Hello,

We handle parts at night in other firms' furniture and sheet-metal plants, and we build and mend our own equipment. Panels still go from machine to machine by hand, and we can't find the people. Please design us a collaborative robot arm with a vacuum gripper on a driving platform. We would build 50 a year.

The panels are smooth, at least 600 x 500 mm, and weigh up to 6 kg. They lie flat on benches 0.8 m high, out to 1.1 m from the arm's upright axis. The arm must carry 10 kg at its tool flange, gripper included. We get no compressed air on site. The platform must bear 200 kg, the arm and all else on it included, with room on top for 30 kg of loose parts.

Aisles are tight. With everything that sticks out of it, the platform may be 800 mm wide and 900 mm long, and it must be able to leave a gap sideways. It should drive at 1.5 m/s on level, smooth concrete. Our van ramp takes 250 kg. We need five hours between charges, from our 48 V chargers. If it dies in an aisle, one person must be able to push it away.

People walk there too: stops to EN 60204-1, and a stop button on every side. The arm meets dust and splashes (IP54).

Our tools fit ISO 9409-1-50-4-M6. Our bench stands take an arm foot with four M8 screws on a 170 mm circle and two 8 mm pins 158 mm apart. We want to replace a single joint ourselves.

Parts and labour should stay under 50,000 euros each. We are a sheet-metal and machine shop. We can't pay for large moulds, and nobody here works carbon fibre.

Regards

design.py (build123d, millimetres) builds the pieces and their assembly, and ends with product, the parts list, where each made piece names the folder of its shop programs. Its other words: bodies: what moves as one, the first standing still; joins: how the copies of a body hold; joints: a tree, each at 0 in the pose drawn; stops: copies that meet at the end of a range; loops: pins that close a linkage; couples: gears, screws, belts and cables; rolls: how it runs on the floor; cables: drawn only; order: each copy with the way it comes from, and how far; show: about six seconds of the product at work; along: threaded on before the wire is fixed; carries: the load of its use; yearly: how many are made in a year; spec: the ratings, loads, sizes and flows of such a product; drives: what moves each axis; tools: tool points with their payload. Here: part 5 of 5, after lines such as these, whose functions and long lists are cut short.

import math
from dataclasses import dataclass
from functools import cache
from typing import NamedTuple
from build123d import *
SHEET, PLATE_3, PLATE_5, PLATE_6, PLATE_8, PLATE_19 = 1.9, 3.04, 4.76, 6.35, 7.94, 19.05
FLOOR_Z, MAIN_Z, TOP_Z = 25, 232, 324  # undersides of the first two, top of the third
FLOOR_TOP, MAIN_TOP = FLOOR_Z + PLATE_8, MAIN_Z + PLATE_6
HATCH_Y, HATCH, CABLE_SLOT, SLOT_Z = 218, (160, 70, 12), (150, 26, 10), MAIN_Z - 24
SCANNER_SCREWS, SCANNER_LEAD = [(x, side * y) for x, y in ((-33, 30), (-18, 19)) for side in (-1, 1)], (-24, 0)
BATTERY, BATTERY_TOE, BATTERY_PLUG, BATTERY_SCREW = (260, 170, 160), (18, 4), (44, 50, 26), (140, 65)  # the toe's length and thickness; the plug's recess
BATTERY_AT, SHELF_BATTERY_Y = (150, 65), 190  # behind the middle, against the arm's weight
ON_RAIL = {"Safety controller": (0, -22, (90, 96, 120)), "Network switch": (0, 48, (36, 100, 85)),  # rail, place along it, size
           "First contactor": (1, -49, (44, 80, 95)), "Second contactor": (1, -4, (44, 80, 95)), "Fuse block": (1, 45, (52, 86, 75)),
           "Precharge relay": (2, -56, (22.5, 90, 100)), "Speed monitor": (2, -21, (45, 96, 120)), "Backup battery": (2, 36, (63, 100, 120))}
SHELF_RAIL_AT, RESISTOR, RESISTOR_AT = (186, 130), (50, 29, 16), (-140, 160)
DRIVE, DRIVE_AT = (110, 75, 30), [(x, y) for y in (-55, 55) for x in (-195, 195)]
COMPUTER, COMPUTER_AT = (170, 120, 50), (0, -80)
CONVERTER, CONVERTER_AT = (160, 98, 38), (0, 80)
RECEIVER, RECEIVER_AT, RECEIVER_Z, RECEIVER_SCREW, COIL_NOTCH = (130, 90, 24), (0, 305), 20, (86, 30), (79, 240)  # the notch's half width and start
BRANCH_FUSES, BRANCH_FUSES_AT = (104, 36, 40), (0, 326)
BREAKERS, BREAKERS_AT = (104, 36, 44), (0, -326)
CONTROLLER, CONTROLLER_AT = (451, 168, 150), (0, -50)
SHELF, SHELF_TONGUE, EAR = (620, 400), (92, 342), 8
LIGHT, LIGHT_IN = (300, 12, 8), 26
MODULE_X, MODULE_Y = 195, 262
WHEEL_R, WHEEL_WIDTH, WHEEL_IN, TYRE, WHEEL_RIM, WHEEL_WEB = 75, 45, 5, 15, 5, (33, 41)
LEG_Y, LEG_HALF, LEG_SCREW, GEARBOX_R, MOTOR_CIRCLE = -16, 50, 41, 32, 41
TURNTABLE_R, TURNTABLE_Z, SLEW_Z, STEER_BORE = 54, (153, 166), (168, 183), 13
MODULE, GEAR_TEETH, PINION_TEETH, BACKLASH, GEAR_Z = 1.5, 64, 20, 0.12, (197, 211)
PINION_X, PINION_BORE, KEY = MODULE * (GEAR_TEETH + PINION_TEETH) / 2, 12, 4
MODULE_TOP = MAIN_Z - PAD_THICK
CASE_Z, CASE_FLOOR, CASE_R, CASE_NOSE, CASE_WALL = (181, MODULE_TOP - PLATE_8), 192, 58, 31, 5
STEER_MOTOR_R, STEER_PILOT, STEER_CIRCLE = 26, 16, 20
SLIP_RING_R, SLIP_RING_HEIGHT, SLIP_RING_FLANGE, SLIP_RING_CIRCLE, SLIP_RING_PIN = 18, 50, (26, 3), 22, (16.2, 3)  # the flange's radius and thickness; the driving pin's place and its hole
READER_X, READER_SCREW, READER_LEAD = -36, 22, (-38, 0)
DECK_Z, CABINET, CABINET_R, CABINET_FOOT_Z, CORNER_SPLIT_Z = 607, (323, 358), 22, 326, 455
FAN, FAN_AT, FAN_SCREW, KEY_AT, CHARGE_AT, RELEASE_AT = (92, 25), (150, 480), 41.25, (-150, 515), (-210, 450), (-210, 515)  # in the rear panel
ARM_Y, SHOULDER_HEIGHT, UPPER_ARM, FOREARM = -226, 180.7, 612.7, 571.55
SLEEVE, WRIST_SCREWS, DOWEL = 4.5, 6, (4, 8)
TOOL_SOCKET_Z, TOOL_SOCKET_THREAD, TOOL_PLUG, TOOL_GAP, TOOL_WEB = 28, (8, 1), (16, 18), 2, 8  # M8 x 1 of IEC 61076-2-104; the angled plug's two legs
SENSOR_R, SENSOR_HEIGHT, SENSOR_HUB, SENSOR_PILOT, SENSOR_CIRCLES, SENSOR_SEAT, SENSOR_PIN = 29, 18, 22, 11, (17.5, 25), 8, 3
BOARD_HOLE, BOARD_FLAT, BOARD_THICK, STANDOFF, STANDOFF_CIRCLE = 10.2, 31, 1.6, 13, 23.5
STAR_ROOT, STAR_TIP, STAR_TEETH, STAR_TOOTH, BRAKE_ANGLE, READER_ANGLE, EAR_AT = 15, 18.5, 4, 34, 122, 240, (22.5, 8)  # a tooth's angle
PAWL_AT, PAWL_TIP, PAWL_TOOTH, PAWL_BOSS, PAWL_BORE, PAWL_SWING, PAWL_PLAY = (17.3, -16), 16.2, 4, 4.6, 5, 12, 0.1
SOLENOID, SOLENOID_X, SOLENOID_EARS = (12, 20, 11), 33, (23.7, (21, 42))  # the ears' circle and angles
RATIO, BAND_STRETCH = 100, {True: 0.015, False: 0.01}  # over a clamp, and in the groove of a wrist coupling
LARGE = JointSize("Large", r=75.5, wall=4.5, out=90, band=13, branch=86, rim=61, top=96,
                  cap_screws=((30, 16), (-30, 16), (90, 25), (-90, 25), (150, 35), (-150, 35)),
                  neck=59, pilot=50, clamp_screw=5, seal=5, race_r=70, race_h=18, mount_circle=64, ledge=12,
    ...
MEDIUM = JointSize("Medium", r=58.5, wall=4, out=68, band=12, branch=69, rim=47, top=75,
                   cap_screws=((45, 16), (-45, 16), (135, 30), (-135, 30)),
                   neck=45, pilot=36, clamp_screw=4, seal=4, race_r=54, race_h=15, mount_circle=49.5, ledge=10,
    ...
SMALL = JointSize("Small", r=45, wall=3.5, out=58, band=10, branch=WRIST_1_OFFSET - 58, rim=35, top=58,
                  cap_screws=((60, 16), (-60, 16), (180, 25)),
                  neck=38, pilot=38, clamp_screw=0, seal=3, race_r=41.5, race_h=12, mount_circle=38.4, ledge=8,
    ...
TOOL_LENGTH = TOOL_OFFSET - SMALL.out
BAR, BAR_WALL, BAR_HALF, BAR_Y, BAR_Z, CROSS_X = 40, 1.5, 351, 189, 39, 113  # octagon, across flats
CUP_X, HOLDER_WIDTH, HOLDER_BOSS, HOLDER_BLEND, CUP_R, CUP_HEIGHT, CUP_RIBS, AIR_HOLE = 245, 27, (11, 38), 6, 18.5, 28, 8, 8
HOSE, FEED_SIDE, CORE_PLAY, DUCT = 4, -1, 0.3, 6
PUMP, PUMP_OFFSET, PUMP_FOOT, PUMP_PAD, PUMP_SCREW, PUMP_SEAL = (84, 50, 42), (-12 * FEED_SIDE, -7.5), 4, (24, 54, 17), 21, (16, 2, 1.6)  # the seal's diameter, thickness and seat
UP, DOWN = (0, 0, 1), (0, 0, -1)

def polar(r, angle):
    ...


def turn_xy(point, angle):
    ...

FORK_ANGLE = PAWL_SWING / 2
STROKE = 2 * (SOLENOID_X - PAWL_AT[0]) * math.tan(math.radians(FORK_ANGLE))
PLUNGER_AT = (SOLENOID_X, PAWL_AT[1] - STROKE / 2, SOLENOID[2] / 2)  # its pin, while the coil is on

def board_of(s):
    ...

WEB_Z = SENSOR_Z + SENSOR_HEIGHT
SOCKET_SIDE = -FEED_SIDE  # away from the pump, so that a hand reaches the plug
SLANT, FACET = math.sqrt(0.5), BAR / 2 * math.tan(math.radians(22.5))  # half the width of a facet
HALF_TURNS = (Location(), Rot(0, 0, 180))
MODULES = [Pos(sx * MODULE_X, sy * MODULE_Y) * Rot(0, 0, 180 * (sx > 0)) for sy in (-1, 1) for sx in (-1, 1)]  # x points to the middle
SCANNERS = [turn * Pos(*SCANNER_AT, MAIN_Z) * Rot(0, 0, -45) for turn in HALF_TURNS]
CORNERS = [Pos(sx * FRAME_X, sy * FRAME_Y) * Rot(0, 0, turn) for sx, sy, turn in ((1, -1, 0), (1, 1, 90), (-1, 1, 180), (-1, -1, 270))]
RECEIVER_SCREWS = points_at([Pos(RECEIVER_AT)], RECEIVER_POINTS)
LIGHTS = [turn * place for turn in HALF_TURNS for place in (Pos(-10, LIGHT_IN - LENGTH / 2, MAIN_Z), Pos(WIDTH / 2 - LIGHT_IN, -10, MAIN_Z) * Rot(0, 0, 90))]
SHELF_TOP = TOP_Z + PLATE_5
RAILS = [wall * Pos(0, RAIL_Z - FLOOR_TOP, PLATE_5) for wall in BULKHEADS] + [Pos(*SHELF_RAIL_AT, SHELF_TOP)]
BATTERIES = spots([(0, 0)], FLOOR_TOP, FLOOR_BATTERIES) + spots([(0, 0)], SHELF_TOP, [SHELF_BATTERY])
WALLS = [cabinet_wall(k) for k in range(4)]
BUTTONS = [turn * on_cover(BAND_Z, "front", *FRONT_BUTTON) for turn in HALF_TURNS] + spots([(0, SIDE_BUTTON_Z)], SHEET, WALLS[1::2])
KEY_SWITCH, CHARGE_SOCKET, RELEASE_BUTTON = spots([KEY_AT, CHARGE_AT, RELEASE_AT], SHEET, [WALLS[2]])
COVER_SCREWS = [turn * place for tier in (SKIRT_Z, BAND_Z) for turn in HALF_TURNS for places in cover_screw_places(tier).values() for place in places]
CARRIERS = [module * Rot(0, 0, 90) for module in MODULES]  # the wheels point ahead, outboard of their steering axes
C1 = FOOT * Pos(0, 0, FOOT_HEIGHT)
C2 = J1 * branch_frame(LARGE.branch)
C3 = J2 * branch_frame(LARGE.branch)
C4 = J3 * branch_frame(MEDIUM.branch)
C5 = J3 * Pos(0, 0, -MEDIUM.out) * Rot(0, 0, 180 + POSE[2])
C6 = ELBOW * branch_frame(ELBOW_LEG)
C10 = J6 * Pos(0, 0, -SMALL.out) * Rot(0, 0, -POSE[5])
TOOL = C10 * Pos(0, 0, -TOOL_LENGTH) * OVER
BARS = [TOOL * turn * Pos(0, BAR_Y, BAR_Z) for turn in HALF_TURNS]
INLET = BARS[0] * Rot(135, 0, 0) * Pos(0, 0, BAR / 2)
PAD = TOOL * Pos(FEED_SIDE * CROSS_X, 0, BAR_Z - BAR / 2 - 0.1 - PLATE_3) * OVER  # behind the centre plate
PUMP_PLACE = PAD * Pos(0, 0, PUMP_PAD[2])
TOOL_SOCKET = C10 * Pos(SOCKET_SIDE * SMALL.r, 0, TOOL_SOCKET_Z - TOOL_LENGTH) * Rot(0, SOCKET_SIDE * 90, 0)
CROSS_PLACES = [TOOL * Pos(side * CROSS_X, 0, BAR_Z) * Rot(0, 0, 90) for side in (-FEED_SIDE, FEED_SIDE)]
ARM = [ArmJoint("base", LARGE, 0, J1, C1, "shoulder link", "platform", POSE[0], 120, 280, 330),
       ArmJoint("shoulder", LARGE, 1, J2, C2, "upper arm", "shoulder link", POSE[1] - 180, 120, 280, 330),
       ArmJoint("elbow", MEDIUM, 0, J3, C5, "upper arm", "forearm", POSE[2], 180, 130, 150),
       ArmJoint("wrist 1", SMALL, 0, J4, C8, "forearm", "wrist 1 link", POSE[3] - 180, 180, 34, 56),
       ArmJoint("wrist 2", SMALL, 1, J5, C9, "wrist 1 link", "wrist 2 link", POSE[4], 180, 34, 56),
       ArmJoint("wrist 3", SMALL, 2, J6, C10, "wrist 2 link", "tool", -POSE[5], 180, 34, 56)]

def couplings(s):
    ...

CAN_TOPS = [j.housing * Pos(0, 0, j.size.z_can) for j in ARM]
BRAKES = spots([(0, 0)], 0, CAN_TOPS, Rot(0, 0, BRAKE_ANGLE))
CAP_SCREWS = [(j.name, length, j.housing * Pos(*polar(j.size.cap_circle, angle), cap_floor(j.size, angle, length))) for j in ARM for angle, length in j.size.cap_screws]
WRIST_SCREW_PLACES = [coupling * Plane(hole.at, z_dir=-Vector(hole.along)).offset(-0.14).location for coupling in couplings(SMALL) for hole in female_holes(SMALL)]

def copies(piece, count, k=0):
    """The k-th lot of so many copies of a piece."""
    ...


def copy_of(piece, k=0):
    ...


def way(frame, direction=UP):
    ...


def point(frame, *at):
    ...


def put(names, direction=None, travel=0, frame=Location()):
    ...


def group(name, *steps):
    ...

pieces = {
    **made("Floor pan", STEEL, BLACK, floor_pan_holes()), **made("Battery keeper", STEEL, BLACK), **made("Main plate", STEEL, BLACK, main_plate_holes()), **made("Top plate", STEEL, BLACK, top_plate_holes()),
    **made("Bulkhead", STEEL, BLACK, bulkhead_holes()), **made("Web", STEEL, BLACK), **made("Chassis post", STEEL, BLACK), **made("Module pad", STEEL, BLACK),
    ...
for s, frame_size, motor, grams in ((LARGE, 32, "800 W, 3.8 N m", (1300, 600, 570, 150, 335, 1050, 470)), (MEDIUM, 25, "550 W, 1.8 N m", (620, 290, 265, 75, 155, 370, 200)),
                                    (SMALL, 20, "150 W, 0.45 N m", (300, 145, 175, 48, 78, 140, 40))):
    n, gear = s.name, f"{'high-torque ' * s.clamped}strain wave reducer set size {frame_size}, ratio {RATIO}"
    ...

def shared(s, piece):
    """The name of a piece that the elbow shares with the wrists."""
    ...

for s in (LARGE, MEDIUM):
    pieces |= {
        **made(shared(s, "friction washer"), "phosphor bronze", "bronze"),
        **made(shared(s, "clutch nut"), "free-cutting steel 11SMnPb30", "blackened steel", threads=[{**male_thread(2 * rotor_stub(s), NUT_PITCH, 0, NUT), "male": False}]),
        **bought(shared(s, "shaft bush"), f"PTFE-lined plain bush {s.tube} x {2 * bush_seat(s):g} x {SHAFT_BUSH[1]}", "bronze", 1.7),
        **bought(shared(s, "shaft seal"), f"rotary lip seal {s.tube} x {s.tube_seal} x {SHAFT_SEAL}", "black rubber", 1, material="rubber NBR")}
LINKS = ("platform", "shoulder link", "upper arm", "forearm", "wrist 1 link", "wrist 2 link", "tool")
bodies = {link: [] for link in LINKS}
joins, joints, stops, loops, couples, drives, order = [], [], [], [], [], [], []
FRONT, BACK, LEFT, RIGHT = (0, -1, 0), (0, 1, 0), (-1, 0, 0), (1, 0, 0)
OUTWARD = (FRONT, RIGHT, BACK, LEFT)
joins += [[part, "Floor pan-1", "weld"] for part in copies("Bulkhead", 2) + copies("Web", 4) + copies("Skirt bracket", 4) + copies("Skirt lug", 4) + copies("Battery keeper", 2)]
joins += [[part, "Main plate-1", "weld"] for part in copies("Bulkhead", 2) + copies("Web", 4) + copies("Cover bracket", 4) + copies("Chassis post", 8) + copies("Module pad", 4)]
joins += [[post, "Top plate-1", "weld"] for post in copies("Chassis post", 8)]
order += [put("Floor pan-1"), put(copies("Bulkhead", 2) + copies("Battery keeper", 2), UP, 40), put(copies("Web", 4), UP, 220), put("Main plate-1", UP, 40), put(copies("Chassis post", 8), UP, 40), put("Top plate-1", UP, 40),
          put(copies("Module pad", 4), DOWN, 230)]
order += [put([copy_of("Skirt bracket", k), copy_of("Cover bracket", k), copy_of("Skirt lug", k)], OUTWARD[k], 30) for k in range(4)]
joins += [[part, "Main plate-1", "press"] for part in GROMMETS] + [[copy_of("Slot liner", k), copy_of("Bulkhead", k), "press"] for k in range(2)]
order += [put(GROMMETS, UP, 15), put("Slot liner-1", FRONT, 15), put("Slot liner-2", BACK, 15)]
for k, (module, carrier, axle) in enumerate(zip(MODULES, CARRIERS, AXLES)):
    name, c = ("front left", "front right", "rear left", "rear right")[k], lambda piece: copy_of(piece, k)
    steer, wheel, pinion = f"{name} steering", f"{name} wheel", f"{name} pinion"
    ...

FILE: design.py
# Scanners, batteries and electrics.
RAIL_DEVICES = (["Safety controller-1", "Network switch-1"], ["Contactor-1", "Contactor-2", "Fuse block-1"], ["Precharge relay-1", "Speed monitor-1", "Backup battery-1"])
joins += [[strip, "Main plate-1", "glue"] for strip in copies("Light strip", 4)]
for k, devices in enumerate(RAIL_DEVICES):
    joins += [[device, copy_of("Mounting rail", k), "clamp"] for device in devices]  # each clips on by a spring latch of its own
    order.append(group(f"rail {k + 1}", put(copy_of("Mounting rail", k)), *(put(device, RIGHT, 200, RAILS[k]) for device in devices)))
for k, outward in enumerate((RIGHT, LEFT)):
    order += [put([copy_of("Safety scanner", k), copy_of("Scanner window", k)], outward, 130), put(copies("Scanner screw", 4, k), UP, 110),
              put(f"@rail {k + 1}", UP, 260, RAILS[k]), put(copies("Rail screw", 2, k), UP, 260, RAILS[k]), put(copy_of("Battery", k), (LEFT, RIGHT)[k], 360)]
order += [put("Charge receiver-1", BACK, 130), *({"put": copies("Battery screw", 2, k), "path": [[0, 0, 20], [80 * side, 0, 0]]} for k, side in enumerate((-1, 1))),
          put(copies("Servo drive", 4) + ["Computer-1", "Converter-1"], UP, 120), put("Branch fuse block-1", BACK, 70), put("Breaker block-1", FRONT, 70),
          put(copies("Device screw", 16), UP, 120), *({"put": [screw], "path": [[0, 0, 20], [-x / 4, 0, 0], [0, 130, 0]]} for screw, (x, _) in zip(copies("Device screw", 20)[16:], RECEIVER_SCREWS)),
          *(put(copy_of("Light strip", k), DOWN, 15) for k in range(4)),
          group("shelf", put("Shelf-1"), put(["Arm controller-1", "Battery-3", "Precharge resistor-1"], UP, 20), put("@rail 3", UP, 20),
                put(copies("Device screw", 26)[20:] + copies("Rail screw", 2, 2), UP, 190), put(copies("Battery screw", 4, 1), UP, 190)),
          put("@shelf", UP, 40), put(copies("Shelf screw", 4), UP, 20)]


def button_steps(k):
    return [put([copy_of("Stop switch", k), copy_of("Stop button", k)], UP, 60, BUTTONS[k]), put(copy_of("Stop switch nut", k), DOWN, 50, BUTTONS[k])]


# Covers.
for k, turn in enumerate(HALF_TURNS):
    order += [group(f"side cover {k + 1}", put(copy_of("Side cover", k)), *button_steps(k)), put(f"@side cover {k + 1}", (SLANT * 0.3, -SLANT, 0), 160, turn),
              put(copy_of("End cover", k), (-SLANT, -SLANT, 0), 90, turn), put(copy_of("Side skirt", k), (SLANT, -SLANT, 0), 160, turn), put(copy_of("End skirt", k), (-SLANT, -SLANT, 0), 160, turn)]
order += [put(copy_of("Cover screw", k), UP, 20, place) for k, place in enumerate(COVER_SCREWS)]
order += [put([copy_of("Skirt seam strip", k), copy_of("Cover seam strip", k)], OUTWARD[k], 80) for k in range(4)]
joins += [[copy_of(f"{tier} seam strip", k), copy_of(f"{tier} bracket", k), "glue"] for tier in ("Skirt", "Cover") for k in range(4)]

# The cabinet's frame is MIG welded, coated, and lowered over the controller.
FRAME_TUBES = ("Frame end tube-1", "Frame side tube-1", "Frame end tube-2", "Frame side tube-2")
joins += [[copy_of("Cabinet post", k), other, "weld"] for k in range(4) for other in (copy_of("Frame foot", k), FRAME_TUBES[k], FRAME_TUBES[(k + 1) % 4])]
joins += [["Frame cross tube-1", tube, "weld"] for tube in copies("Frame side tube", 2) + copies("Arm bearer", 2)] + [[bearer, "Frame end tube-1", "weld"] for bearer in copies("Arm bearer", 2)]
joins += [[sleeve, copy_of("Arm bearer", k), "weld"] for k in range(2) for sleeve in copies("Bearer sleeve", 2, k)]
joins += [["Hood insert-1", "Cable hood-1", "press"], ["Foot plug-1", "Foot-1", "press"], ["Arm cable grommet-1", "Arm plate-1", "press"], *([pin, "Arm plate-1", "press"] for pin in copies("Foot pin", 2))]
order += [group("frame", put("Frame end tube-1"), put(["Cabinet post-1", "Cabinet post-4"], FRONT, 50), put(copies("Frame side tube", 2) + copies("Arm bearer", 2), UP, 50), put("Frame cross tube-1", UP, 50),
                put(["Cabinet post-2", "Cabinet post-3"], BACK, 50), put("Frame end tube-2", UP, 50), put(copies("Frame foot", 4), DOWN, 20), put(copies("Bearer sleeve", 4), UP, 50),
                put("Arm plate-1", UP, 30), put(copies("Arm plate screw", 4), DOWN, 70)),
          put("@frame", UP, 200), *({"put": [screw], "path": [[0, 0, 25], [90 * c for c in OUTWARD[(k + 1) // 2 % 4]]]} for k, screw in enumerate(copies("Frame screw", 8))),
          *(put([copy_of("Lower corner", k), copy_of("Upper corner", k)], (SLANT, -SLANT, 0), 80, CORNERS[k]) for k in range(4)),
          put(copies("End edge rail", 2) + copies("Side edge rail", 2), UP, 70),
          group("rear panel", put("Rear panel-1"), put("Fan-1", FRONT, 20), put(copies("Fan screw", 4), BACK, 20), put(["Key switch-1", "Charge socket-1", "Release button-1"], BACK, 60),
                put(copies("Stop switch nut", 7)[4:], FRONT, 50)),
          *(group(f"side panel {k + 1}", put(copy_of("Side panel", k)), *button_steps(k + 2)) for k in range(2))]
for k, panel in enumerate(("Front panel-1", "@side panel 1", "@rear panel", "@side panel 2")):
    order += [put(panel, OUTWARD[k], 70), put(copies("Panel screw", 7, k), OUTWARD[k], 40)]
order += [put(["Deck-1", "Lid-1"], UP, 20), put(copies("Deck screw", 12), UP, 20), group("hood", put("Cable hood-1"), put("Hood insert-1", LEFT, 20)), put("@hood", UP, 20),
          put(copies("Hood screw", 2) + copies("Hood top screw", 2), UP, 50),
          put("Arm cable grommet-1", UP, 20), put(copies("Foot pin", 2), UP, 20), put("Foot-1", UP, 50), put(copies("Foot screw", 4), UP, 110), put("Foot plug-1", RIGHT, 15)]

# The six arm joints. With 0.15 of friction on its two washers, a brake slips at 4.7 N m on the large rotors, 2.2 on the elbow's and 0.45 on the wrists'; each nut is set to that on the bench.
# A hundred times that at the joint is over 1.6 times the weight of arm and load, and even with 0.2 of friction under what the gear bears in a shock.
# With a load, the controller keeps the tool under 1 m/s, from which a power cut lets the shoulder run on 3 degrees.
HOUSINGS = ("Large housing-1", "Large housing-2", "Medium housing-1", "Small housing-1", "Small housing-2", "Short housing-1")
lids = []
for k, j in enumerate(ARM):
    s, at, shell = j.size, j.housing, HOUSINGS[k]
    c, lot = lambda piece: copy_of(f"{s.name} {piece}", j.nth), lambda piece, count: copies(f"{s.name} {piece}", count, j.nth)
    outer, inner = lot("rotor bearing outer ring", 2), lot("rotor bearing inner ring", 2)
    cap_screws = [f"Cap screw {length}-{sum(other == length for _, other, _ in CAP_SCREWS[:n + 1])}" for n, (name, length, _) in enumerate(CAP_SCREWS) if name == j.name]
    post, pawl, solenoid, plunger = (copy_of(f"Brake {piece}", k) for piece in ("post", "pawl", "solenoid", "plunger"))
    brake, head, board = BRAKES[k], copy_of("Encoder head", k), copy_of(board_of(s).name, k % 3)
    nth = k if s is LARGE else k - 2
    nut, liner_bush, seal, grommet = (copy_of(shared(s, piece), nth) for piece in ("clutch nut", "shaft bush", "shaft seal", "shaft grommet"))
    washers = copies(shared(s, "friction washer"), 2, nth)
    bodies[j.housing_on] += ([shell, head, board, post, solenoid] + outer + cap_screws + lot("mount screw", s.count) + lot("gear screw", s.count) + copies("Can screw", 4, k) + copies("Standoff", 3, k) + copies("Board screw", 3, k)
                             + [c(p) for p in ("cap", "gasket", "bearing plate", "motor can", "bearing outer ring", "circular spline", "stator", "wave washer", "lip seal")])
    # The flexspline turns with the output; its teeth, and those of the circular spline, are not drawn
    bodies[j.output_on] += [c(p) for p in ("bearing inner ring", "flexspline", "output encoder ring", "output flange", "hollow shaft")] + [grommet] + lot("flexspline screw", s.count) + lot("flange screw", 6)
    bodies[f"{j.name} rotor"] = [c(p) for p in ("rotor shaft", "rotor", "wave generator", "clutch spring", "motor encoder ring")] + inner + washers + [nut, liner_bush, seal]
    bodies[f"{j.name} brake star"], bodies[f"{j.name} pawl"], bodies[f"{j.name} plunger"] = [c("brake star")], [pawl], [plunger]
    on, moves = sorted((j.housing_on, j.output_on), key=LINKS.index)
    # Two whole turns about the upright home. The controller keeps the links off each other and off the platform.
    joints += [{"name": j.name, "type": "hinge", "on": on, "moves": moves, "at": point(at, 0, 0, s.z_race + s.race_h / 2), "axis": way(at), "range": [-360 - j.angle, 360 - j.angle]},
               {"name": f"{j.name} rotor", "type": "hinge", "on": j.housing_on, "moves": f"{j.name} rotor", "at": point(at, 0, 0, s.z_stator), "axis": way(at)},
               {"name": f"{j.name} brake slip", "type": "hinge", "on": f"{j.name} rotor", "moves": f"{j.name} brake star", "at": point(at, 0, 0, s.z_star + s.star / 2), "axis": way(at),
                "holds_by": [washers[1], c("brake star")]},
               {"name": f"{j.name} brake", "type": "slide", "on": j.housing_on, "moves": f"{j.name} plunger", "at": point(brake, SOLENOID_X, 0, PLUNGER_AT[2]), "axis": way(brake, BACK),
                "range": [0, round(STROKE, 2)], "holds_by": [solenoid, plunger]},
               {"name": f"{j.name} pawl", "type": "hinge", "on": j.housing_on, "moves": f"{j.name} pawl", "at": point(brake, *PAWL_AT, PLATE_3 / 2), "axis": way(at)}]
    stops += [{"joint": f"{j.name} brake", "at": end, "between": [plunger, solenoid]} for end in (0, round(STROKE, 2))]
    loops.append({"type": "slot", "between": [f"{j.name} pawl", f"{j.name} plunger"], "at": point(brake, *PLUNGER_AT[:2], PLATE_3 / 2), "axis": way(at), "along": way(brake, (*polar(1, -FORK_ANGLE), 0))})
    couples.append({"follows": f"{j.name} rotor", "drive": j.name, "ratio": RATIO if moves == j.housing_on else -RATIO, "between": [c("wave generator"), c("flexspline")], "unit": True})
    drives.append({"joint": j.name, "by": [c("stator"), c("rotor")], "rated": j.rated, "peak": j.peak, "speed": j.speed, "brake": True})
    joins += [[c("stator"), c("motor can"), "glue"], [c("rotor"), c("rotor shaft"), "glue"], [c("motor encoder ring"), nut, "glue"], [c("output encoder ring"), c("hollow shaft"), "glue"],
              [c("hollow shaft"), c("output flange"), "glue"], [c("lip seal"), shell, "press"], [outer[0], c("bearing plate"), "press"], [post, c("motor can"), "press"],
              [c("wave generator"), c("rotor shaft"), "glue"], *([part, c("rotor shaft"), "press"] for part in inner + [liner_bush]), [seal, c("wave generator"), "press"], [grommet, c("hollow shaft"), "press"]]
    order += [
        group(f"{j.name} rotor", put(c("rotor shaft")), put(liner_bush, UP, 20, at), put(c("rotor"), UP, 75, at), put([outer[1], inner[1]], UP, 25, at), put([outer[0], inner[0]], DOWN, 35, at)),
        group(f"{j.name} motor", put(c("motor can")), put(c("stator"), DOWN, 70, at), put(c("wave washer"), DOWN, 70, at), put(f"@{j.name} rotor", DOWN, 90, at), put(c("bearing plate"), DOWN, 35, at),
              put(c("wave generator"), DOWN, 25, at), put(seal, DOWN, 10, at),
              *(put(part, UP, 20, at) for part in (washers[0], c("brake star"), washers[1], c("clutch spring"), nut, c("motor encoder ring")))),
        group(f"{j.name} cartridge", put([c("bearing outer ring"), c("bearing inner ring")]), put(c("flexspline"), UP, 35, at), put(lot("flexspline screw", s.count), UP, 65, at), put(c("circular spline"), UP, 30, at),
              put(f"@{j.name} motor", UP, 30, at), put(lot("gear screw", s.count), UP, 110, at)),
        group(f"{j.name} output", put(c("output flange")), put(c("hollow shaft"), UP, 35, at)),
        group(f"{j.name} joint", put(shell), put(f"@{j.name} cartridge", DOWN, 155, at), put(lot("mount screw", s.count), DOWN, 45, at), put(c("lip seal"), DOWN, 15, at), put(f"@{j.name} output", DOWN, 160, at),
              put(lot("flange screw", 6), DOWN, 35, at), *(put(part, UP, 70, at) for part in (c("output encoder ring"), grommet, pawl, post, [solenoid, plunger], head, copies("Can screw", 4, k), copies("Standoff", 3, k), board, copies("Board screw", 3, k))))]
    lids += [put(c("gasket"), UP, 55, at), put(c("cap"), UP, 55, at), put(cap_screws, UP, 60, at)]

# Links, and the couplings from the foot out: size, place, what is added, the side that it comes from, the female and the male piece, and their link.
# The tubes are bonded with structural epoxy, after anodising.
TUBE_JOINS = (("Upper arm tube-1", "Upper arm root-1"), ("Upper arm tube-1", "Upper arm head-1"), ("Forearm tube-1", "Forearm root-1"), ("Forearm tube-1", "Forearm head-1"))
joins += [join for k, (tube, end) in enumerate(TUBE_JOINS) for join in ([tube, end, "glue"], [copy_of("Tube pin", k), end, "press"])] + [["Tool seal-1", "Sensor housing-1", "press"]]
order += [group("upper tube", put("Upper arm root-1"), put("Upper arm tube-1", UP, 40, C3), put("Upper arm head-1", UP, 40, C3), put(copies("Tube pin", 2), RIGHT, 15, C3)),
          group("forearm tube", put("Forearm root-1"), put("Forearm tube-1", UP, 40, C6), put("Forearm head-1", UP, 40, C6), put(copies("Tube pin", 2, 1), RIGHT, 15, C6)),
          group("sensor", put("Tool flange-1"), put("Force sensor-1", UP, 20, C10), put(copies("Sensor screw", 6), UP, 30, C10)),
          group("tool flange", put("Sensor housing-1"), put("Tool socket-1", UP, 20, TOOL_SOCKET), put("@sensor", DOWN, 45, C10), put(copies("Sensor screw", 6, 1), UP, 40, C10), put("Tool seal-1", DOWN, 15, C10))]
bodies["upper arm"] += ["Upper arm root-1", "Upper arm tube-1", "Upper arm head-1"] + copies("Tube pin", 2)
bodies["forearm"] += ["Elbow-1", "Forearm root-1", "Forearm tube-1", "Forearm head-1"] + copies("Tube pin", 2, 1)
CLAMPED = ((LARGE, C1, "@base joint", UP, "Foot-1", "Large output flange-1", "platform"), (LARGE, C2, "@shoulder joint", UP, "Large housing-1", "Large output flange-2", "shoulder link"),
           (LARGE, C3, "@upper tube", UP, "Large housing-2", "Upper arm root-1", "upper arm"), (MEDIUM, C4, "@elbow joint", DOWN, "Medium housing-1", "Upper arm head-1", "upper arm"),
           (MEDIUM, C5, "Elbow-1", DOWN, "Elbow-1", "Medium output flange-1", "forearm"), (MEDIUM, C6, "@forearm tube", UP, "Elbow-1", "Forearm root-1", "forearm"))
for k, (s, at, added, side, female, male, link) in enumerate(CLAMPED):
    halves, screws, pin, rubber = copies(f"{s.name} clamp half", 2, k % 3), copies(f"{s.name} clamp screw", 2, k % 3), copy_of("Coupling dowel", k), copy_of(f"{s.name} band", k % 3)
    bodies[link] += halves + screws + [pin, rubber]
    joins += [[pin, female if side == UP else male, "press"], *([half, rim, "clamp"] for half in halves for rim in (female, male))]
    order += [put(pin, side, 15, at), put(added, side, 25, at), put(halves[0], BACK, 90, at), put(halves[1], FRONT, 90, at), put(screws[0], BACK, 60, at), put(screws[1], FRONT, 60, at),
              {"put": [rubber], "in_place": "threaded"}]  # the band waits on the link and is stretched over the coupling
for k, (at, added) in enumerate(zip(couplings(SMALL), ("@wrist 1 joint", "@wrist 2 joint", "@wrist 3 joint", "@tool flange"))):
    screws = copies("Wrist screw", WRIST_SCREWS, k)
    bodies[LINKS[3 + k]] += screws + [copy_of("Small band", k)]
    joins.append([copy_of("Small band", k), (*HOUSINGS[3:], "Sensor housing-1")[k], "press"])
    order += [put(added, DOWN, 25, at), *(put(screw, UP, 20, WRIST_SCREW_PLACES[k * WRIST_SCREWS + n]) for n, screw in enumerate(screws)),
              {"put": [copy_of("Small band", k)], "in_place": "threaded"}]  # stretched over the coupling
order += lids

# The vacuum frame is bonded in a flat jig, its printed pieces sealed with epoxy paint. Cores of rigid closed-cell foam leave 0.13 litres of air in tubes and cups, which the pump draws
# to 0.6 bar below the room in 0.9 s; four cups then hold 200 N. The vent valve lets go in 0.2 s. A cup that misses the work stays shut, and so do the pump's valves without power.
CROSS_TUBES = ["Cross tube-1", "Feed tube-1"][::FEED_SIDE]
bodies["tool"] += ([copy_of(piece) for piece in ("Sensor housing", "Tool flange", "Force sensor", "Tool seal", "Tool socket", "Tool plug", "Tool pin", "Fitting plug", "Feed tube", "Cross tube", "Centre plate",
                                                 "Inlet bar", "Plain bar", "Inlet pad", "Air fitting", "Pump pad", "Pump seal", "Vacuum pump")]
                   + copies("Sensor screw", 12) + copies("Thread insert", 5) + [name for piece in ("Pump insert", "Pump screw", "Bar core", "Cross core") for name in copies(piece, 2)]
                   + [name for piece in ("Tool screw", "Tee", "End cap", "Cup holder", "Suction cup") for name in copies(piece, 4)])

for k, (bar, at) in enumerate(zip(("Inlet bar-1", "Plain bar-1"), BARS)):
    fittings = [(copies(piece, 2, k)[n], side) for piece in ("Tee", "Cup holder", "End cap") for n, side in enumerate((LEFT, RIGHT))]
    joins += [[fitting, bar, "glue"] for fitting, _ in fittings] + [[tee, CROSS_TUBES[(n + k) % 2], "glue"] for n, tee in enumerate(copies("Tee", 2, k))]
    core, cross = copy_of("Cross core", k), ("Cross tube-1", "Feed tube-1")[k]
    joins += [[copy_of("Bar core", k), bar, "glue"], [core, cross, "glue"]]
    order.append(group(cross, put(cross), put(core, RIGHT, 2 * BAR_Y, CROSS_PLACES[k])))
    order.append(group(f"bar {k + 1}", put(bar), put(copy_of("Bar core", k), RIGHT, 2 * BAR_HALF, at), *(put(fitting, side, 300, at) for fitting, side in fittings), put(copies("Thread insert", 2, k), UP, 20, at), put(copies("Suction cup", 2, k), UP, 20, at)))
joins += [[insert, seat, "press"] for insert, seat in zip(copies("Thread insert", 5) + copies("Pump insert", 2), copies("Cup holder", 4) + ["Inlet pad-1"] + ["Pump pad-1"] * 2)]  # melted in with a hot tip; the G1/8 ones are then sealed with epoxy
joins += [["Inlet pad-1", "Inlet bar-1", "glue"], *([part, "Centre plate-1", "glue"] for part in CROSS_TUBES + ["Pump pad-1"]),
          ["Fitting plug-1", "Air fitting-1", "press"], ["Tool pin-1", "Tool flange-1", "press"]]
order += [group("vacuum frame", put("Centre plate-1"), *(put(f"@{tube}", UP, 40, TOOL) for tube in CROSS_TUBES), put("@bar 1", BACK, 70, TOOL), put("@bar 2", FRONT, 70, TOOL),
                *(put(part, UP, 20, INLET) for part in ("Inlet pad-1", "Thread insert-5", "Air fitting-1", "Fitting plug-1")),
                *(put(part, UP, 80, PAD) for part in ("Pump pad-1", copies("Pump insert", 2), "Pump seal-1", "Vacuum pump-1", copies("Pump screw", 2)))),
          put("Tool pin-1", UP, 20, TOOL),
          put("@vacuum frame", UP, 30, TOOL), put(copies("Tool screw", 4), UP, 110, TOOL), put("Tool plug-1", UP, 15, TOOL_SOCKET)]


def via(*at, on=Location(), to=None, body="platform"):
    """A corner on a cable's way, in a frame; to: its heading at an end."""
    return body, Vector(point(on, *at)), to and Vector(way(on, to))


def cable(d, *route, finish="black rubber"):
    """It leaves and enters its ends straight, runs straight between its corners, and rounds each with a radius of three diameters."""
    (first_body, first, leaving), (last_body, last, entering), radius = route[0], route[-1], 3 * d
    corners = [(first_body, first)] + ([(first_body, first + leaving * (radius + 1))] if leaving else [])
    corners += [(body, at) for body, at, _ in route[1:-1]] + ([(last_body, last - entering * (radius + 1))] if entering else []) + [(last_body, last)]
    ways = [(b[1] - a[1]).normalized() for a, b in zip(corners, corners[1:])]
    through = [(first_body, first, ways[0])]
    for (body, at), before, after in zip(corners[1:], ways, ways[1:]):
        run = radius * math.tan(math.acos(min(before.dot(after), 1)) / 2)
        through += [(body, at - before * run, before), (body, at + after * run, after)] if run > 0.5 else [(body, at, after)]
    return {"d": d, "finish": finish, "through": [[body, [round(c, 3) for c in at], [round(c, 3) for c in to]] for body, at, to in through + [(last_body, last, ways[-1])]]}


def backward(route):
    return [(body, at, to and -to) for body, at, to in route[::-1]]


def terminal(device, x=0, side=1, row=0.4):
    """Into the upper or lower terminals of a device on a mounting rail."""
    rail, along, (_, height, depth) = ON_RAIL[device]
    return via(along + x, side * height / 2, row * depth, on=RAILS[rail], to=(0, -side, 0))


def port(at, size, z, side, x=0):
    """Out of the front (-1) or back (1) of a box."""
    return via(at[0] + x, at[1] + side * size[1] / 2, z, to=(0, side, 0))


def straight_to(end, z):
    """From a height straight down, or up, to a terminal."""
    return [via(end[1].X, end[1].Y, z), via(*end[1])]


def down_to(device, x, z, row=0.4):
    return straight_to(terminal(device, x, row=row), z)


def link(start, end, z):
    """A loop between two terminals that face the same way."""
    return backward(straight_to(start, z)) + straight_to(end, z)


def socket(j, name, d, across=0):
    """Into a socket of a joint's drive board: the corner that clears its plug, and its mouth."""
    x, y, angle, plug, height = board_of(j.size).sockets[name]
    z = j.size.z_board + BOARD_THICK + height
    return [via(x + dx, y + dy, z, on=j.housing, body=j.housing_on) for dx, dy in (turn_xy((out, across), angle) for out in (plug + 3 * d + 0.3, 0))]


class Lead(NamedTuple):
    """One of the arm's loose leads: its diameter, its place across its plug, and its colour."""
    d: float
    across: float
    colour: str


def up_shaft(j, lead, name="shaft"):
    """From a joint's output through its hollow shaft, where the loose leads are free to twist, to the board."""
    s, signal = j.size, lead is SIGNAL
    name = "shaft signal" if signal else name
    corner, mouth = socket(j, name, lead.d * signal / 6, lead.across)
    sockets = board_of(s).sockets
    rise, top = turn_xy((2.8, 0) if signal else (-0.8, lead.across), sockets["shaft" if signal else name].angle), s.z_board + BOARD_THICK + sockets[name].height
    return [via(*rise, -s.out - 10, on=j.housing, body=j.output_on), via(*rise, top, on=j.housing, body=j.housing_on), *[corner] * signal, mouth]


def up_branch(j, lead):
    """From a joint's branch past the motor to the board."""
    s = j.size
    corner, mouth = socket(j, "branch signal" if lead is SIGNAL else "branch", lead.d, lead.across)
    x, y, z = (j.housing.inverse() * Pos(corner[1])).position
    x = max(x, s.can_r + 4) if s.clamped else x
    return [via(max(x, s.can_r + 6), min(y, 14), 14, on=j.housing, body=j.housing_on), via(x, y, z, on=j.housing, body=j.housing_on), mouth]


# Supply rails
#   48 V, live while the isolator is on: three 21 Ah packs (2 x 6 mm2 and a pilot pair, d 11, fused at 50 A each) meet at the fuse block, with the charge receiver and the charge socket
#     (2 x 1.5 mm2, d 7, 15 A each), the converter (2 x 1 mm2, d 6, 10 A) and the precharge (1 mm2, d 3, 5 A slow). So it charges with the key off. The isolator opens the packs' own disconnects too.
#   48 V switched, 52 A rated and 137 A peak: through a 125 A fuse and two 150 A contactors in series to the branch fuse block (single cores of 25 mm2, d 9).
#     From there to four servo drives (2 x 2.5 mm2, d 8, 20 A slow; each draws 10 A rated, 28 A for seconds) and the arm controller (2 x 4 mm2, d 9, 30 A).
#     At a start the precharge relay first fills their 10 mF through 10 ohm (5.4 A, 15 J); after 0.6 s the contactors close on under 3 V, and the relay opens.
#     The safety controller reads the mirror contacts of all three in their coil leads (4 x 0.25 mm2, d 4), and refuses a start if one has welded.
#   24 V, 10 A, not switched by a stop: from the converter (2 x 1.5 mm2, d 7) to the breaker block, which gives each lead (2 x 0.5 mm2, d 4) a channel of its own: 4 A to the arm controller's logic,
#     3 A to the computer and to the safety controller, which feeds scanners, speed monitor and coils, and 1 A to the network switch, the fan, the backup battery and each light.
#     The key starts the converter by its remote input; turned off, it calls a category 1 stop, and a safe output keeps the converter on until that is over.
#   24 V from the backup battery, 2.5 A (2 x 0.5 mm2, d 4): through the release button to the release inputs of the four servo drives.
#   48 V arm bus, regulated, 25 A peak, held under 51 V by the controller's brake chopper: from drive board to drive board, in 2.5 mm2 (d 2.6) to the elbow.
#     There the wrists' bus leaves by a socket of its own behind a 10 A fuse, in two cores of 0.5 mm2 (d 1.5) a pole, one to each 6.5 A contact.
#     The controller scales the speeds so that the six joints together stay under 1200 W, and the wrists under 8 A.
#   24 V tool supply, limited to 1.5 A, not switched by a stop: from the controller's logic supply, in the signal lead (d 2.2) beside the RS-485 pair, across every board to the force sensor, tool socket and vacuum pump.
#   12 V and 3.3 V: made on each drive board, for its gate drivers, and for its controller and encoder head.
# Drivers and inputs
#   Each arm motor (15, 12 and 3 A rated; 18, 14 and 5 A peak; three wires of 1.5 mm2, d 2.2, or of 0.5 mm2, d 1.5), brake solenoid and encoder head: the drive board of its joint, by a lead of its own.
#   Each wheel motor (7 A rated, 20 A peak) with its brake and encoder: channel 1 of the nearest servo drive, by a hybrid cable on each side of its slip ring. Its encoder goes to the speed monitor too.
#   Each steering motor (3 A rated, 8 A peak) with its brake and encoder, and the ring encoder: channel 2 of the same drive.
#   The computer commands the drives by CAN. By Ethernet it commands the arm controller, reads both scanners to map and find its way, and reads the safety controller's state.
#   The arm controller switches the vacuum pump and its vent valve, and reads its pressure switch, through the force sensor's tool I/O.
# Stops (EN 60204-1, EN 61800-5-2): buttons, scanners and the arm controller's "folded" signal are two-channel inputs of the safety controller; none of what follows relies on the computer
#   A scanner's field: category 2. Arm and wheels ramp down, the wheels at 1.5 m/s2, and are held under power.
#   A stop button or the key: category 1. They ramp down; after 0.5 s, or 1.5 s while it travels, both contactors and the safe torque off drop, and the brakes fall in at rest.
#   The speed monitor drops contactors and safe torque off within 50 ms if a wheel leaves its ramp, turns after a stop, or passes its limit: 2 m/s with the arm folded, otherwise 0.3 m/s.
#   The wheel brakes alone stop it with 400 N, 1.8 m/s2, and the steering brakes keep the wheels on their course; it takes 570 N to tip it with 10 kg held 0.7 m to the side and 1.8 m high.
#   In all of these, and in a power cut, the vacuum stays. It parks with its tyres outboard.
#   A plug in the charge socket, or the release button, keeps the safe torque off. The release button needs neither the packs nor the key: held, it lifts the modules' brakes for pushing.
RED, ORANGE, GREEN, YELLOW, GREY_LEAD = ("#b3202a plastic", "#e07a1f plastic", "#2f8f4e plastic", "#e8b81c plastic", "#8c9096 plastic")
SIGNAL = Lead(2.2, 0, GREY_LEAD)
ARM_BUS, WRIST_BUS = ([Lead(d, across, RED if across > 0 else "black rubber") for across in places] for d, places in ((2.6, (2.5, -2.5)), (1.5, (3, 1, -1, -3))))
LOW, HIGH = MAIN_TOP + 20, TOP_Z - 24
AISLE, SHELF_GAP = 112, SHELF[1] / 2 + 16  # between the computer and the drives; between the shelf and the steering motors
CONTROLLER_PORTS = [port(CONTROLLER_AT, CONTROLLER, SHELF_TOP + CONTROLLER[2] / 4, -1, CONTROLLER[0] * (k - 2.5) / 7) for k in range(6)]
COMPUTER_PORTS = [port(COMPUTER_AT, COMPUTER, MAIN_TOP + COMPUTER[2] / 4, -1, COMPUTER[0] * (k - 1.5) / 5) for k in range(4)]
PORT_Z, PLUG_AT = CONTROLLER_PORTS[0][1].Z, (BATTERY[0] / 2 - BATTERY_PLUG[0] / 2, 0, BATTERY[2] - BATTERY_PLUG[2])


def branch_fuse(x, z=LOW + 4):
    return port(BRANCH_FUSES_AT, BRANCH_FUSES, z, -1, x)


def breaker(x, z=LOW + 16):
    return port(BREAKERS_AT, BREAKERS, z, 1, x)


def behind_panel(device, x=0):
    """Out of the contact block of a switch in the rear panel."""
    return via(x, 0, -42, on=device, to=DOWN)


def from_shelf(device, x, row, z):
    """Out of a terminal on the shelf's rail, and behind the shelf down, or up, to a height."""
    at = terminal(device, x, row=row)[1]
    return [via(*at), via(at.X, SHELF_GAP, at.Z), via(at.X, SHELF_GAP, z)]


# 48 V
cables = [cable(11, via(*PLUG_AT, on=pack), via(*PLUG_AT[:2], SLOT_Z - FLOOR_TOP, on=pack), via(terminal("Fuse block", x)[1].X, BATTERY_AT[1], SLOT_Z), *down_to("Fuse block", x, SLOT_Z), finish=RED)
          for pack, x in zip(BATTERIES, (2, -20))]
cables += [
    cable(11, via(*PLUG_AT, on=BATTERIES[2]), via(*PLUG_AT[:2], BATTERY[2] + 16, on=BATTERIES[2]), via(-125, SHELF_GAP, SHELF_TOP + BATTERY[2] + 16), via(-125, SHELF_GAP, HIGH - 8), *down_to("Fuse block", -9, HIGH - 8), finish=RED),
    cable(7, port(RECEIVER_AT, RECEIVER, FLOOR_TOP + 6, -1, -40), *straight_to(terminal("Fuse block", -5, -1), FLOOR_TOP + 6), finish=RED),
    cable(7, via(0, 0, -30, on=CHARGE_SOCKET), via(-CHARGE_AT[0], SHELF_GAP + 8, CHARGE_AT[1]), via(-CHARGE_AT[0], SHELF_GAP + 8, HIGH + 8), *down_to("Fuse block", -14, HIGH + 8, 0.55), finish=RED),
    cable(9, *link(terminal("Fuse block", 18, -1), terminal("Second contactor", 12, -1), FLOOR_TOP + 25), finish=RED),
    cable(9, *link(terminal("Second contactor", -5, -1), terminal("First contactor", -17, -1), FLOOR_TOP + 25), finish=RED),
    cable(9, branch_fuse(44), *down_to("First contactor", 5, LOW + 4), finish=RED),
    cable(9, branch_fuse(-44), *down_to("Fuse block", 11, LOW + 4, 0.5)),
    cable(6, port(CONVERTER_AT, CONVERTER, LOW, 1, -64), *down_to("Fuse block", 19, LOW), finish=RED),
    cable(9, branch_fuse(0), via(0, 150, HIGH + 10), via(-85, -SHELF_GAP, HIGH + 10), via(-85, -SHELF_GAP, PORT_Z), *backward(CONTROLLER_PORTS[:1]), finish=RED)]

# Precharge: fuse block, relay, resistor, branch fuse block.
RESISTOR_TAGS = [port(RESISTOR_AT, RESISTOR, SHELF_TOP + RESISTOR[2] / 2, 1, x) for x in (17, -17)]
under_shelf = lambda tag: [tag, via(tag[1].X, SHELF_GAP - 8, tag[1].Z), via(tag[1].X, SHELF_GAP - 8, HIGH + 17)]
cables += [cable(3, *route, finish=RED) for route in (
    from_shelf("Precharge relay", -7, 0.25, HIGH - 2) + down_to("Fuse block", 24, HIGH - 2),
    from_shelf("Precharge relay", 0, 0.25, HIGH + 17) + backward(under_shelf(RESISTOR_TAGS[0])),
    under_shelf(RESISTOR_TAGS[1]) + [via(-70, SHELF_GAP + 14, HIGH)] + backward([branch_fuse(-36, LOW + 14)]))]

# 24 V, from the breaker block.
cables += [cable(7, port(CONVERTER_AT, CONVERTER, LOW, -1, 8), via(8, 5, HIGH), via(8, -165, HIGH), *backward([breaker(8)]), finish=RED)]
cables += [cable(4, *route, finish=GREY_LEAD) for route in (
    [breaker(24), via(90, -SHELF_GAP - 8, HIGH), via(90, -SHELF_GAP, PORT_Z), *backward(CONTROLLER_PORTS[5:])],
    [breaker(-40, LOW), *backward(COMPUTER_PORTS[:1])],
    [breaker(-22), *down_to("Safety controller", 0, LOW + 16)],
    [breaker(46, LOW), *down_to("Network switch", 14, LOW)],
    [breaker(-14), via(-40, -165, HIGH + 4), via(-105, SHELF_GAP, HIGH + 4), via(-105, SHELF_GAP, 400), via(FAN_AT[0], FAN_AT[1] - FAN[0] / 2, -FAN[1] / 2, on=WALLS[2], to=BACK)],
    [breaker(16), via(40, -165, HIGH + 4), *backward(from_shelf("Backup battery", 10, 0.2, HIGH + 4))])]
LIGHT_WAYS = ([via(95, -296, HIGH + 12), via(70, -270, LOW + 16), *backward([breaker(46)])],
              [via(240, 150, HIGH + 12), via(66, -165, HIGH + 12), *backward([breaker(32)])],
              [via(-95, 305, HIGH + 12), via(-66, -165, HIGH + 12), *backward([breaker(-32)])],
              [via(-250, -165, HIGH + 12), via(-80, -200, HIGH + 12), *backward([breaker(-46)])])
for light, route in zip(LIGHTS, LIGHT_WAYS):
    cables.append(cable(4, via(LIGHT[0] / 2, 0, -LIGHT[2] / 2, on=light), *(via(LIGHT[0] / 2 + 25, 0, z, on=light) for z in (-12, 30)), *route, finish=GREY_LEAD))

# The network, and the safety controller's own leads.
cables += [
    cable(5, CONTROLLER_PORTS[3], via(56, -SHELF_GAP, PORT_Z), terminal("Network switch", 8), finish=GREEN),
    cable(5, COMPUTER_PORTS[3], *down_to("Network switch", 2, COMPUTER_PORTS[3][1].Z), finish=GREEN),
    cable(5, *link(terminal("Safety controller", 20, -1), terminal("Network switch", 0, -1), FLOOR_TOP + 28), finish=GREEN),
    cable(5, CONTROLLER_PORTS[1], *down_to("Safety controller", -40, PORT_Z), finish=YELLOW),
    cable(5, *from_shelf("Speed monitor", -19, 0.2, HIGH - 6), via(100, 150, HIGH - 6), *down_to("Safety controller", 42, HIGH - 6, 0.55), finish=YELLOW),
    cable(4, *backward([terminal("Precharge relay", 0, -1)]), via(130, 55, SHELF_TOP + 40), via(165, 55, SHELF_TOP + 40), terminal("Speed monitor", 0, -1, 1 / 3), finish=YELLOW),
    *(cable(4, *link(terminal("Safety controller", x, row=0.3), terminal(device, 14), SLOT_Z), finish=YELLOW) for x, device in ((20, "Second contactor"), (40, "First contactor")))]

# The rear panel: key, charging plug and brake release, each to the speed monitor's safe inputs too.
cables += [cable(3, start, terminal("Speed monitor", x, row=0.55), finish=YELLOW)
           for start, x in ((behind_panel(KEY_SWITCH, -4), -12), (behind_panel(RELEASE_BUTTON, 4), 4), (via(7, 0, -30, on=CHARGE_SOCKET, to=DOWN), 16))]
cables += [
    cable(3, behind_panel(KEY_SWITCH, 4), via(104, SHELF_GAP + 6, KEY_AT[1] - 30), via(104, SHELF_GAP + 6, LOW + 8), *backward([port(CONVERTER_AT, CONVERTER, LOW + 8, 1, 60)]), finish=GREY_LEAD),
    cable(3, *from_shelf("Speed monitor", -12, 0.2, LOW + 14), *backward([port(CONVERTER_AT, CONVERTER, LOW + 8, 1, 70)]), finish=YELLOW),
    cable(4, behind_panel(RELEASE_BUTTON), terminal("Backup battery", 0, row=0.55), finish=GREY_LEAD)]
release_inputs = lambda k, x: [via(DRIVE_AT[k][0] + x, DRIVE_AT[k][1] - math.copysign(DRIVE[1] / 2, DRIVE_AT[k][1]), LOW - 8), via(DRIVE_AT[k][0] + x, 0, LOW - 8)]
cables += [cable(4, *route, finish=GREY_LEAD) for route in (
    [behind_panel(RELEASE_BUTTON, -4), via(250, SHELF_GAP, RELEASE_AT[1] - 30), via(250, SHELF_GAP, LOW), *backward([port(DRIVE_AT[3], DRIVE, LOW, 1, 48)])],
    release_inputs(3, -40) + backward(release_inputs(2, 40)), *(release_inputs(k + 2, 0)[:1] + release_inputs(k, 0)[:1] for k in range(2)))]

# The wheel modules. Below its slip ring a wheel's cable turns with the carrier, and takes no twist.
for k, (at, module, carrier) in enumerate(zip(DRIVE_AT, MODULES, CARRIERS)):
    sx, sy, body = at[0] / abs(at[0]), at[1] / abs(at[1]), list(bodies)[len(LINKS) + 3 * k]
    inner = lambda y: via(at[0] - sx * DRIVE[0] / 2, at[1] + y, LOW)
    outer = lambda x: port(at, DRIVE, LOW - 6, sy, sx * x)
    on_carrier = lambda y, z: via(0, y, z, on=carrier, body=body)
    ring_top = lambda x, rise=0: via(x, 0, MODULE_TOP + SLIP_RING_HEIGHT + rise, on=module)
    cables += [
        cable(7, outer(0), via(at[0], sy * (MODULE_Y - 50), HIGH), ring_top(0, 22), ring_top(0), finish=ORANGE),
        cable(7, on_carrier(0, GEAR_Z[1] + 4), on_carrier(0, TURNTABLE_Z[0] - 13), on_carrier(LEG_Y - 42, TURNTABLE_Z[0] - 13), on_carrier(LEG_Y - 42, WHEEL_R + 36), finish=ORANGE),
        cable(4, ring_top(-9), ring_top(-9, 36 - 4 * k), *[via(sx * 204, SHELF_GAP - 20 + 20 * sy, HIGH + 13 - 4 * k)] * (k < 3),
              *backward(from_shelf("Speed monitor", (-5, 13, 1, 19)[k], 0.3, HIGH + 13 - 4 * k)), finish=YELLOW),
        cable(5, outer(-35), via(sx * (MODULE_X - PINION_X), sy * (MODULE_Y - STEER_MOTOR_R + 2), MODULE_TOP + 56, to=(0, sy, 0)), finish=ORANGE),
        cable(3, outer(38), via(*READER_LEAD, LOW, on=module), via(*READER_LEAD, CASE_Z[1], on=module), finish=GREY_LEAD),
        cable(8, branch_fuse(sx * (21 + 7 * sy)), via(sx * (AISLE + 3 * sy - 3), 150, LOW + 9 - 9 * sy), via(sx * (AISLE + 3 * sy - 3), at[1] + 20, LOW), inner(20), finish=RED),
        cable(4, inner(-20), via(sx * (AISLE + 10 + 2 * sy), at[1] - 20, LOW), via(sx * (AISLE + 10 + 2 * sy), -160, LOW + 14), *down_to("Safety controller", 5 * k - 34, LOW + 14), finish=YELLOW),
        cable(4, inner(0), via(sx * (AISLE + 8 + 2 * sy), at[1], LOW), via(sx * (AISLE + 8 + 2 * sy), -160, LOW - 8), *backward([COMPUTER_PORTS[1 + (sx > 0)]]), finish=GREEN)]

# Scanners and stop buttons: each with the corners of its way round the steering motors to the front hatch.
for k, turn in enumerate(HALF_TURNS):
    route = lambda z: [via(170, -308, z, on=turn), via(85, -300, z, on=turn), *[via(-30, 150, z)] * k]
    cables += [cable(5, via(SCANNER_LEAD[0], y, 0, on=SCANNERS[k]), via(SCANNER_LEAD[0], y, z - MAIN_Z, on=SCANNERS[k]), *route(z), *down_to(device, x, z), finish=colour)
               for y, z, device, x, colour in ((-3, HIGH + 6, "Safety controller", 6 + 6 * k, YELLOW), (3, HIGH - 5, "Network switch", -4 - 6 * k, GREEN))]
    cables.append(cable(4, via(0, 0, -42, on=BUTTONS[k], to=DOWN), *route(HIGH), *down_to("Safety controller", 18 + 5 * k, HIGH), finish=YELLOW))
for side, button in zip((1, -1), BUTTONS[2:]):
    cables.append(cable(4, via(0, 0, -42, on=button, to=DOWN), via(side * 250, -SHELF_GAP, 480), *down_to("Safety controller", 34 + 3 * side, 400), finish=YELLOW))

# The arm's cores and its signal lead, from the controller out to the tool. Each is tied to a standoff behind its plug, so that the plug takes no twist.
BASE, SHOULDER_JOINT, ELBOW_JOINT, WRIST_1, WRIST_2, WRIST_3 = ARM
for lead in ARM_BUS + [SIGNAL]:
    aside = 1.6 * lead.across
    plug = via(CONTROLLER_PORTS[2][1].X + aside, *tuple(CONTROLLER_PORTS[2][1])[1:], to=FRONT)
    cables += [cable(lead.d, *route, finish=lead.colour) for route in (
        [plug, via(aside, ARM_Y, PORT_Z + 20), via(aside, ARM_Y, DECK_Z + 5), via(aside, ARM_Y, DECK_Z + 15), *up_shaft(BASE, lead)], backward(up_branch(BASE, lead)) + up_shaft(SHOULDER_JOINT, lead), backward(up_branch(SHOULDER_JOINT, lead)) + up_branch(ELBOW_JOINT, lead))]
for lead in WRIST_BUS + [SIGNAL]:
    cables += [cable(lead.d, *route, finish=lead.colour) for route in (
        backward(up_shaft(ELBOW_JOINT, lead, "wrists")) + [via(0, 2 * lead.across, -10, on=C6, body="forearm")] + up_branch(WRIST_1, lead),
        backward(up_shaft(WRIST_1, lead)) + up_branch(WRIST_2, lead), backward(up_shaft(WRIST_2, lead)) + up_branch(WRIST_3, lead))]
in_tool = lambda x, z, y=0: via(SOCKET_SIDE * x, y, z, on=C10, body="tool")
# The pump's lead lies in a slack half turn round the sensor's housing, so that the force sensor doesn't feel it.
PLUG_X, PLUG_Z, LOOP = SMALL.r + TOOL_PLUG[0], TOOL_SOCKET_Z - TOOL_LENGTH, SMALL.r + 8
PUMP_LEAD = PUMP[0] / 2 + abs(PUMP_OFFSET[0]) - CROSS_X - 9
cables += [cable(SIGNAL.d, *backward(up_shaft(WRIST_3, SIGNAL)), in_tool(0, WEB_Z + 2), finish=GREY_LEAD),
           cable(1.5, in_tool(6, WEB_Z + 2), in_tool(6, WEB_Z + TOOL_WEB + 4), in_tool(SENSOR_R + 1.2, WEB_Z + TOOL_WEB + 4), in_tool(SENSOR_R + 1.2, WEB_Z - 3), in_tool(SMALL.r - 12, PLUG_Z), finish=GREY_LEAD),
           cable(5, *(in_tool(x, PLUG_Z, -y) for x, y in ((PLUG_X, TOOL_PLUG[1]), (PLUG_X, 32), (22, LOOP), (PUMP_LEAD, LOOP), (PUMP_LEAD, PUMP[1] / 2 - PUMP_OFFSET[1]))))]
for j, can, brake in zip(ARM, CAN_TOPS, BRAKES):
    s, board = j.size, board_of(j.size)
    on_can = lambda x, y, z, frame=can: via(x, y, z, on=frame, body=j.housing_on)
    slot, motor, d = max(s.stator_r - 5.5, STAR_TIP + 2.5), board.sockets["motor"], board.phase
    turn_x = max(motor.x + motor.plug, slot + 3 * d) + 3 * d + 0.5
    for n in (-1, 0, 1):
        y, across = (d + 0.3) * n + 1.5, (3.5 if s.clamped else 4) * n
        cables.append(cable(d, on_can(slot, y, s.z_stator_top - s.z_can), on_can(slot, y, 3), on_can(turn_x, y, 3), on_can(turn_x, motor.y + across, STANDOFF + BOARD_THICK + motor.height),
                            socket(j, "motor", d, across)[1], finish=ORANGE))
    under = lambda name, z: on_can(*polar(math.hypot(*board.sockets[name][:2]) + 6.5, board.sockets[name].angle), z)
    cables += [cable(1.4, *(on_can(SOLENOID_X + 3.5, -SOLENOID[1] / 2 - y, 8.3, brake) for y in (0, 4)), under("brake", 8.3), *socket(j, "brake", 1.4), finish=RED),
               cable(1.4, on_can(*polar(27, READER_ANGLE), 6), *(on_can(*polar(33, READER_ANGLE - turn), 6) for turn in (0, 33, 66)), under("encoder", 5), *socket(j, "encoder", 1.4), finish=GREY_LEAD)]


WHEEL_NAMES = [name for name in bodies if name.endswith(" wheel")]
STEERING = [joint["name"] for joint in joints if joint["name"].endswith(" steering")]

product = {
    "name": "Mobile manipulator: six-axis collaborative robot arm with vacuum gripper on an omnidirectional wheeled platform",
    "yearly": 50,
    "pieces": pieces, "bodies": bodies, "joins": joins, "joints": joints, "stops": stops, "loops": loops, "couples": couples, "drives": drives, "cables": cables, "order": order,
    "rolls": {"along": [0, -1, 0], "wheels": [[name, copy_of("Tyre", k)] for k, name in enumerate(WHEEL_NAMES)]},
    "tools": [{"on": "Tool flange-1", "at": point(TOOL, 0, 0, 0), "payload_kg": 10}],
    "carries": [{"on": ["Top plate-1"], "newtons": 2000}, {"on": ["Lid-1"], "newtons": 300}],  # the platform's rating, and work laid on the free deck
    "spec": {"grams": 214000, "volts": 48, "watts": 550, "run_hours": 5, "mates": [["Tool flange-1", "PCD 50"], ["Foot-1", "PCD 170"]],
             "flows": [{"of": "air", "bar": 0.8, "in": point(BARS[1], CUP_X, 0, HOLDER_BOSS[1] + 6), "out": point(PUMP_PLACE, 0, 0, 8), "bore": 3.5}]},
    "show": [{"move": {"roll": 400}, "seconds": 1.2},
             {"move": {"base": 90, "shoulder": 75, "elbow": 0, "wrist 1": -15, "wrist 2": 0, "wrist 3": 90}, "seconds": 1.8},
             {"move": {"shoulder": 50, "elbow": -20, "wrist 1": -60, "wrist 2": -25}, "seconds": 0.9},
             {"move": {"base": -90, "wrist 2": 0, "wrist 3": -265}, "seconds": 2},
             {"move": {**{joint.name: 0 for joint in ARM}, **{name: 90 for name in STEERING}}, "seconds": 1.6}],
}
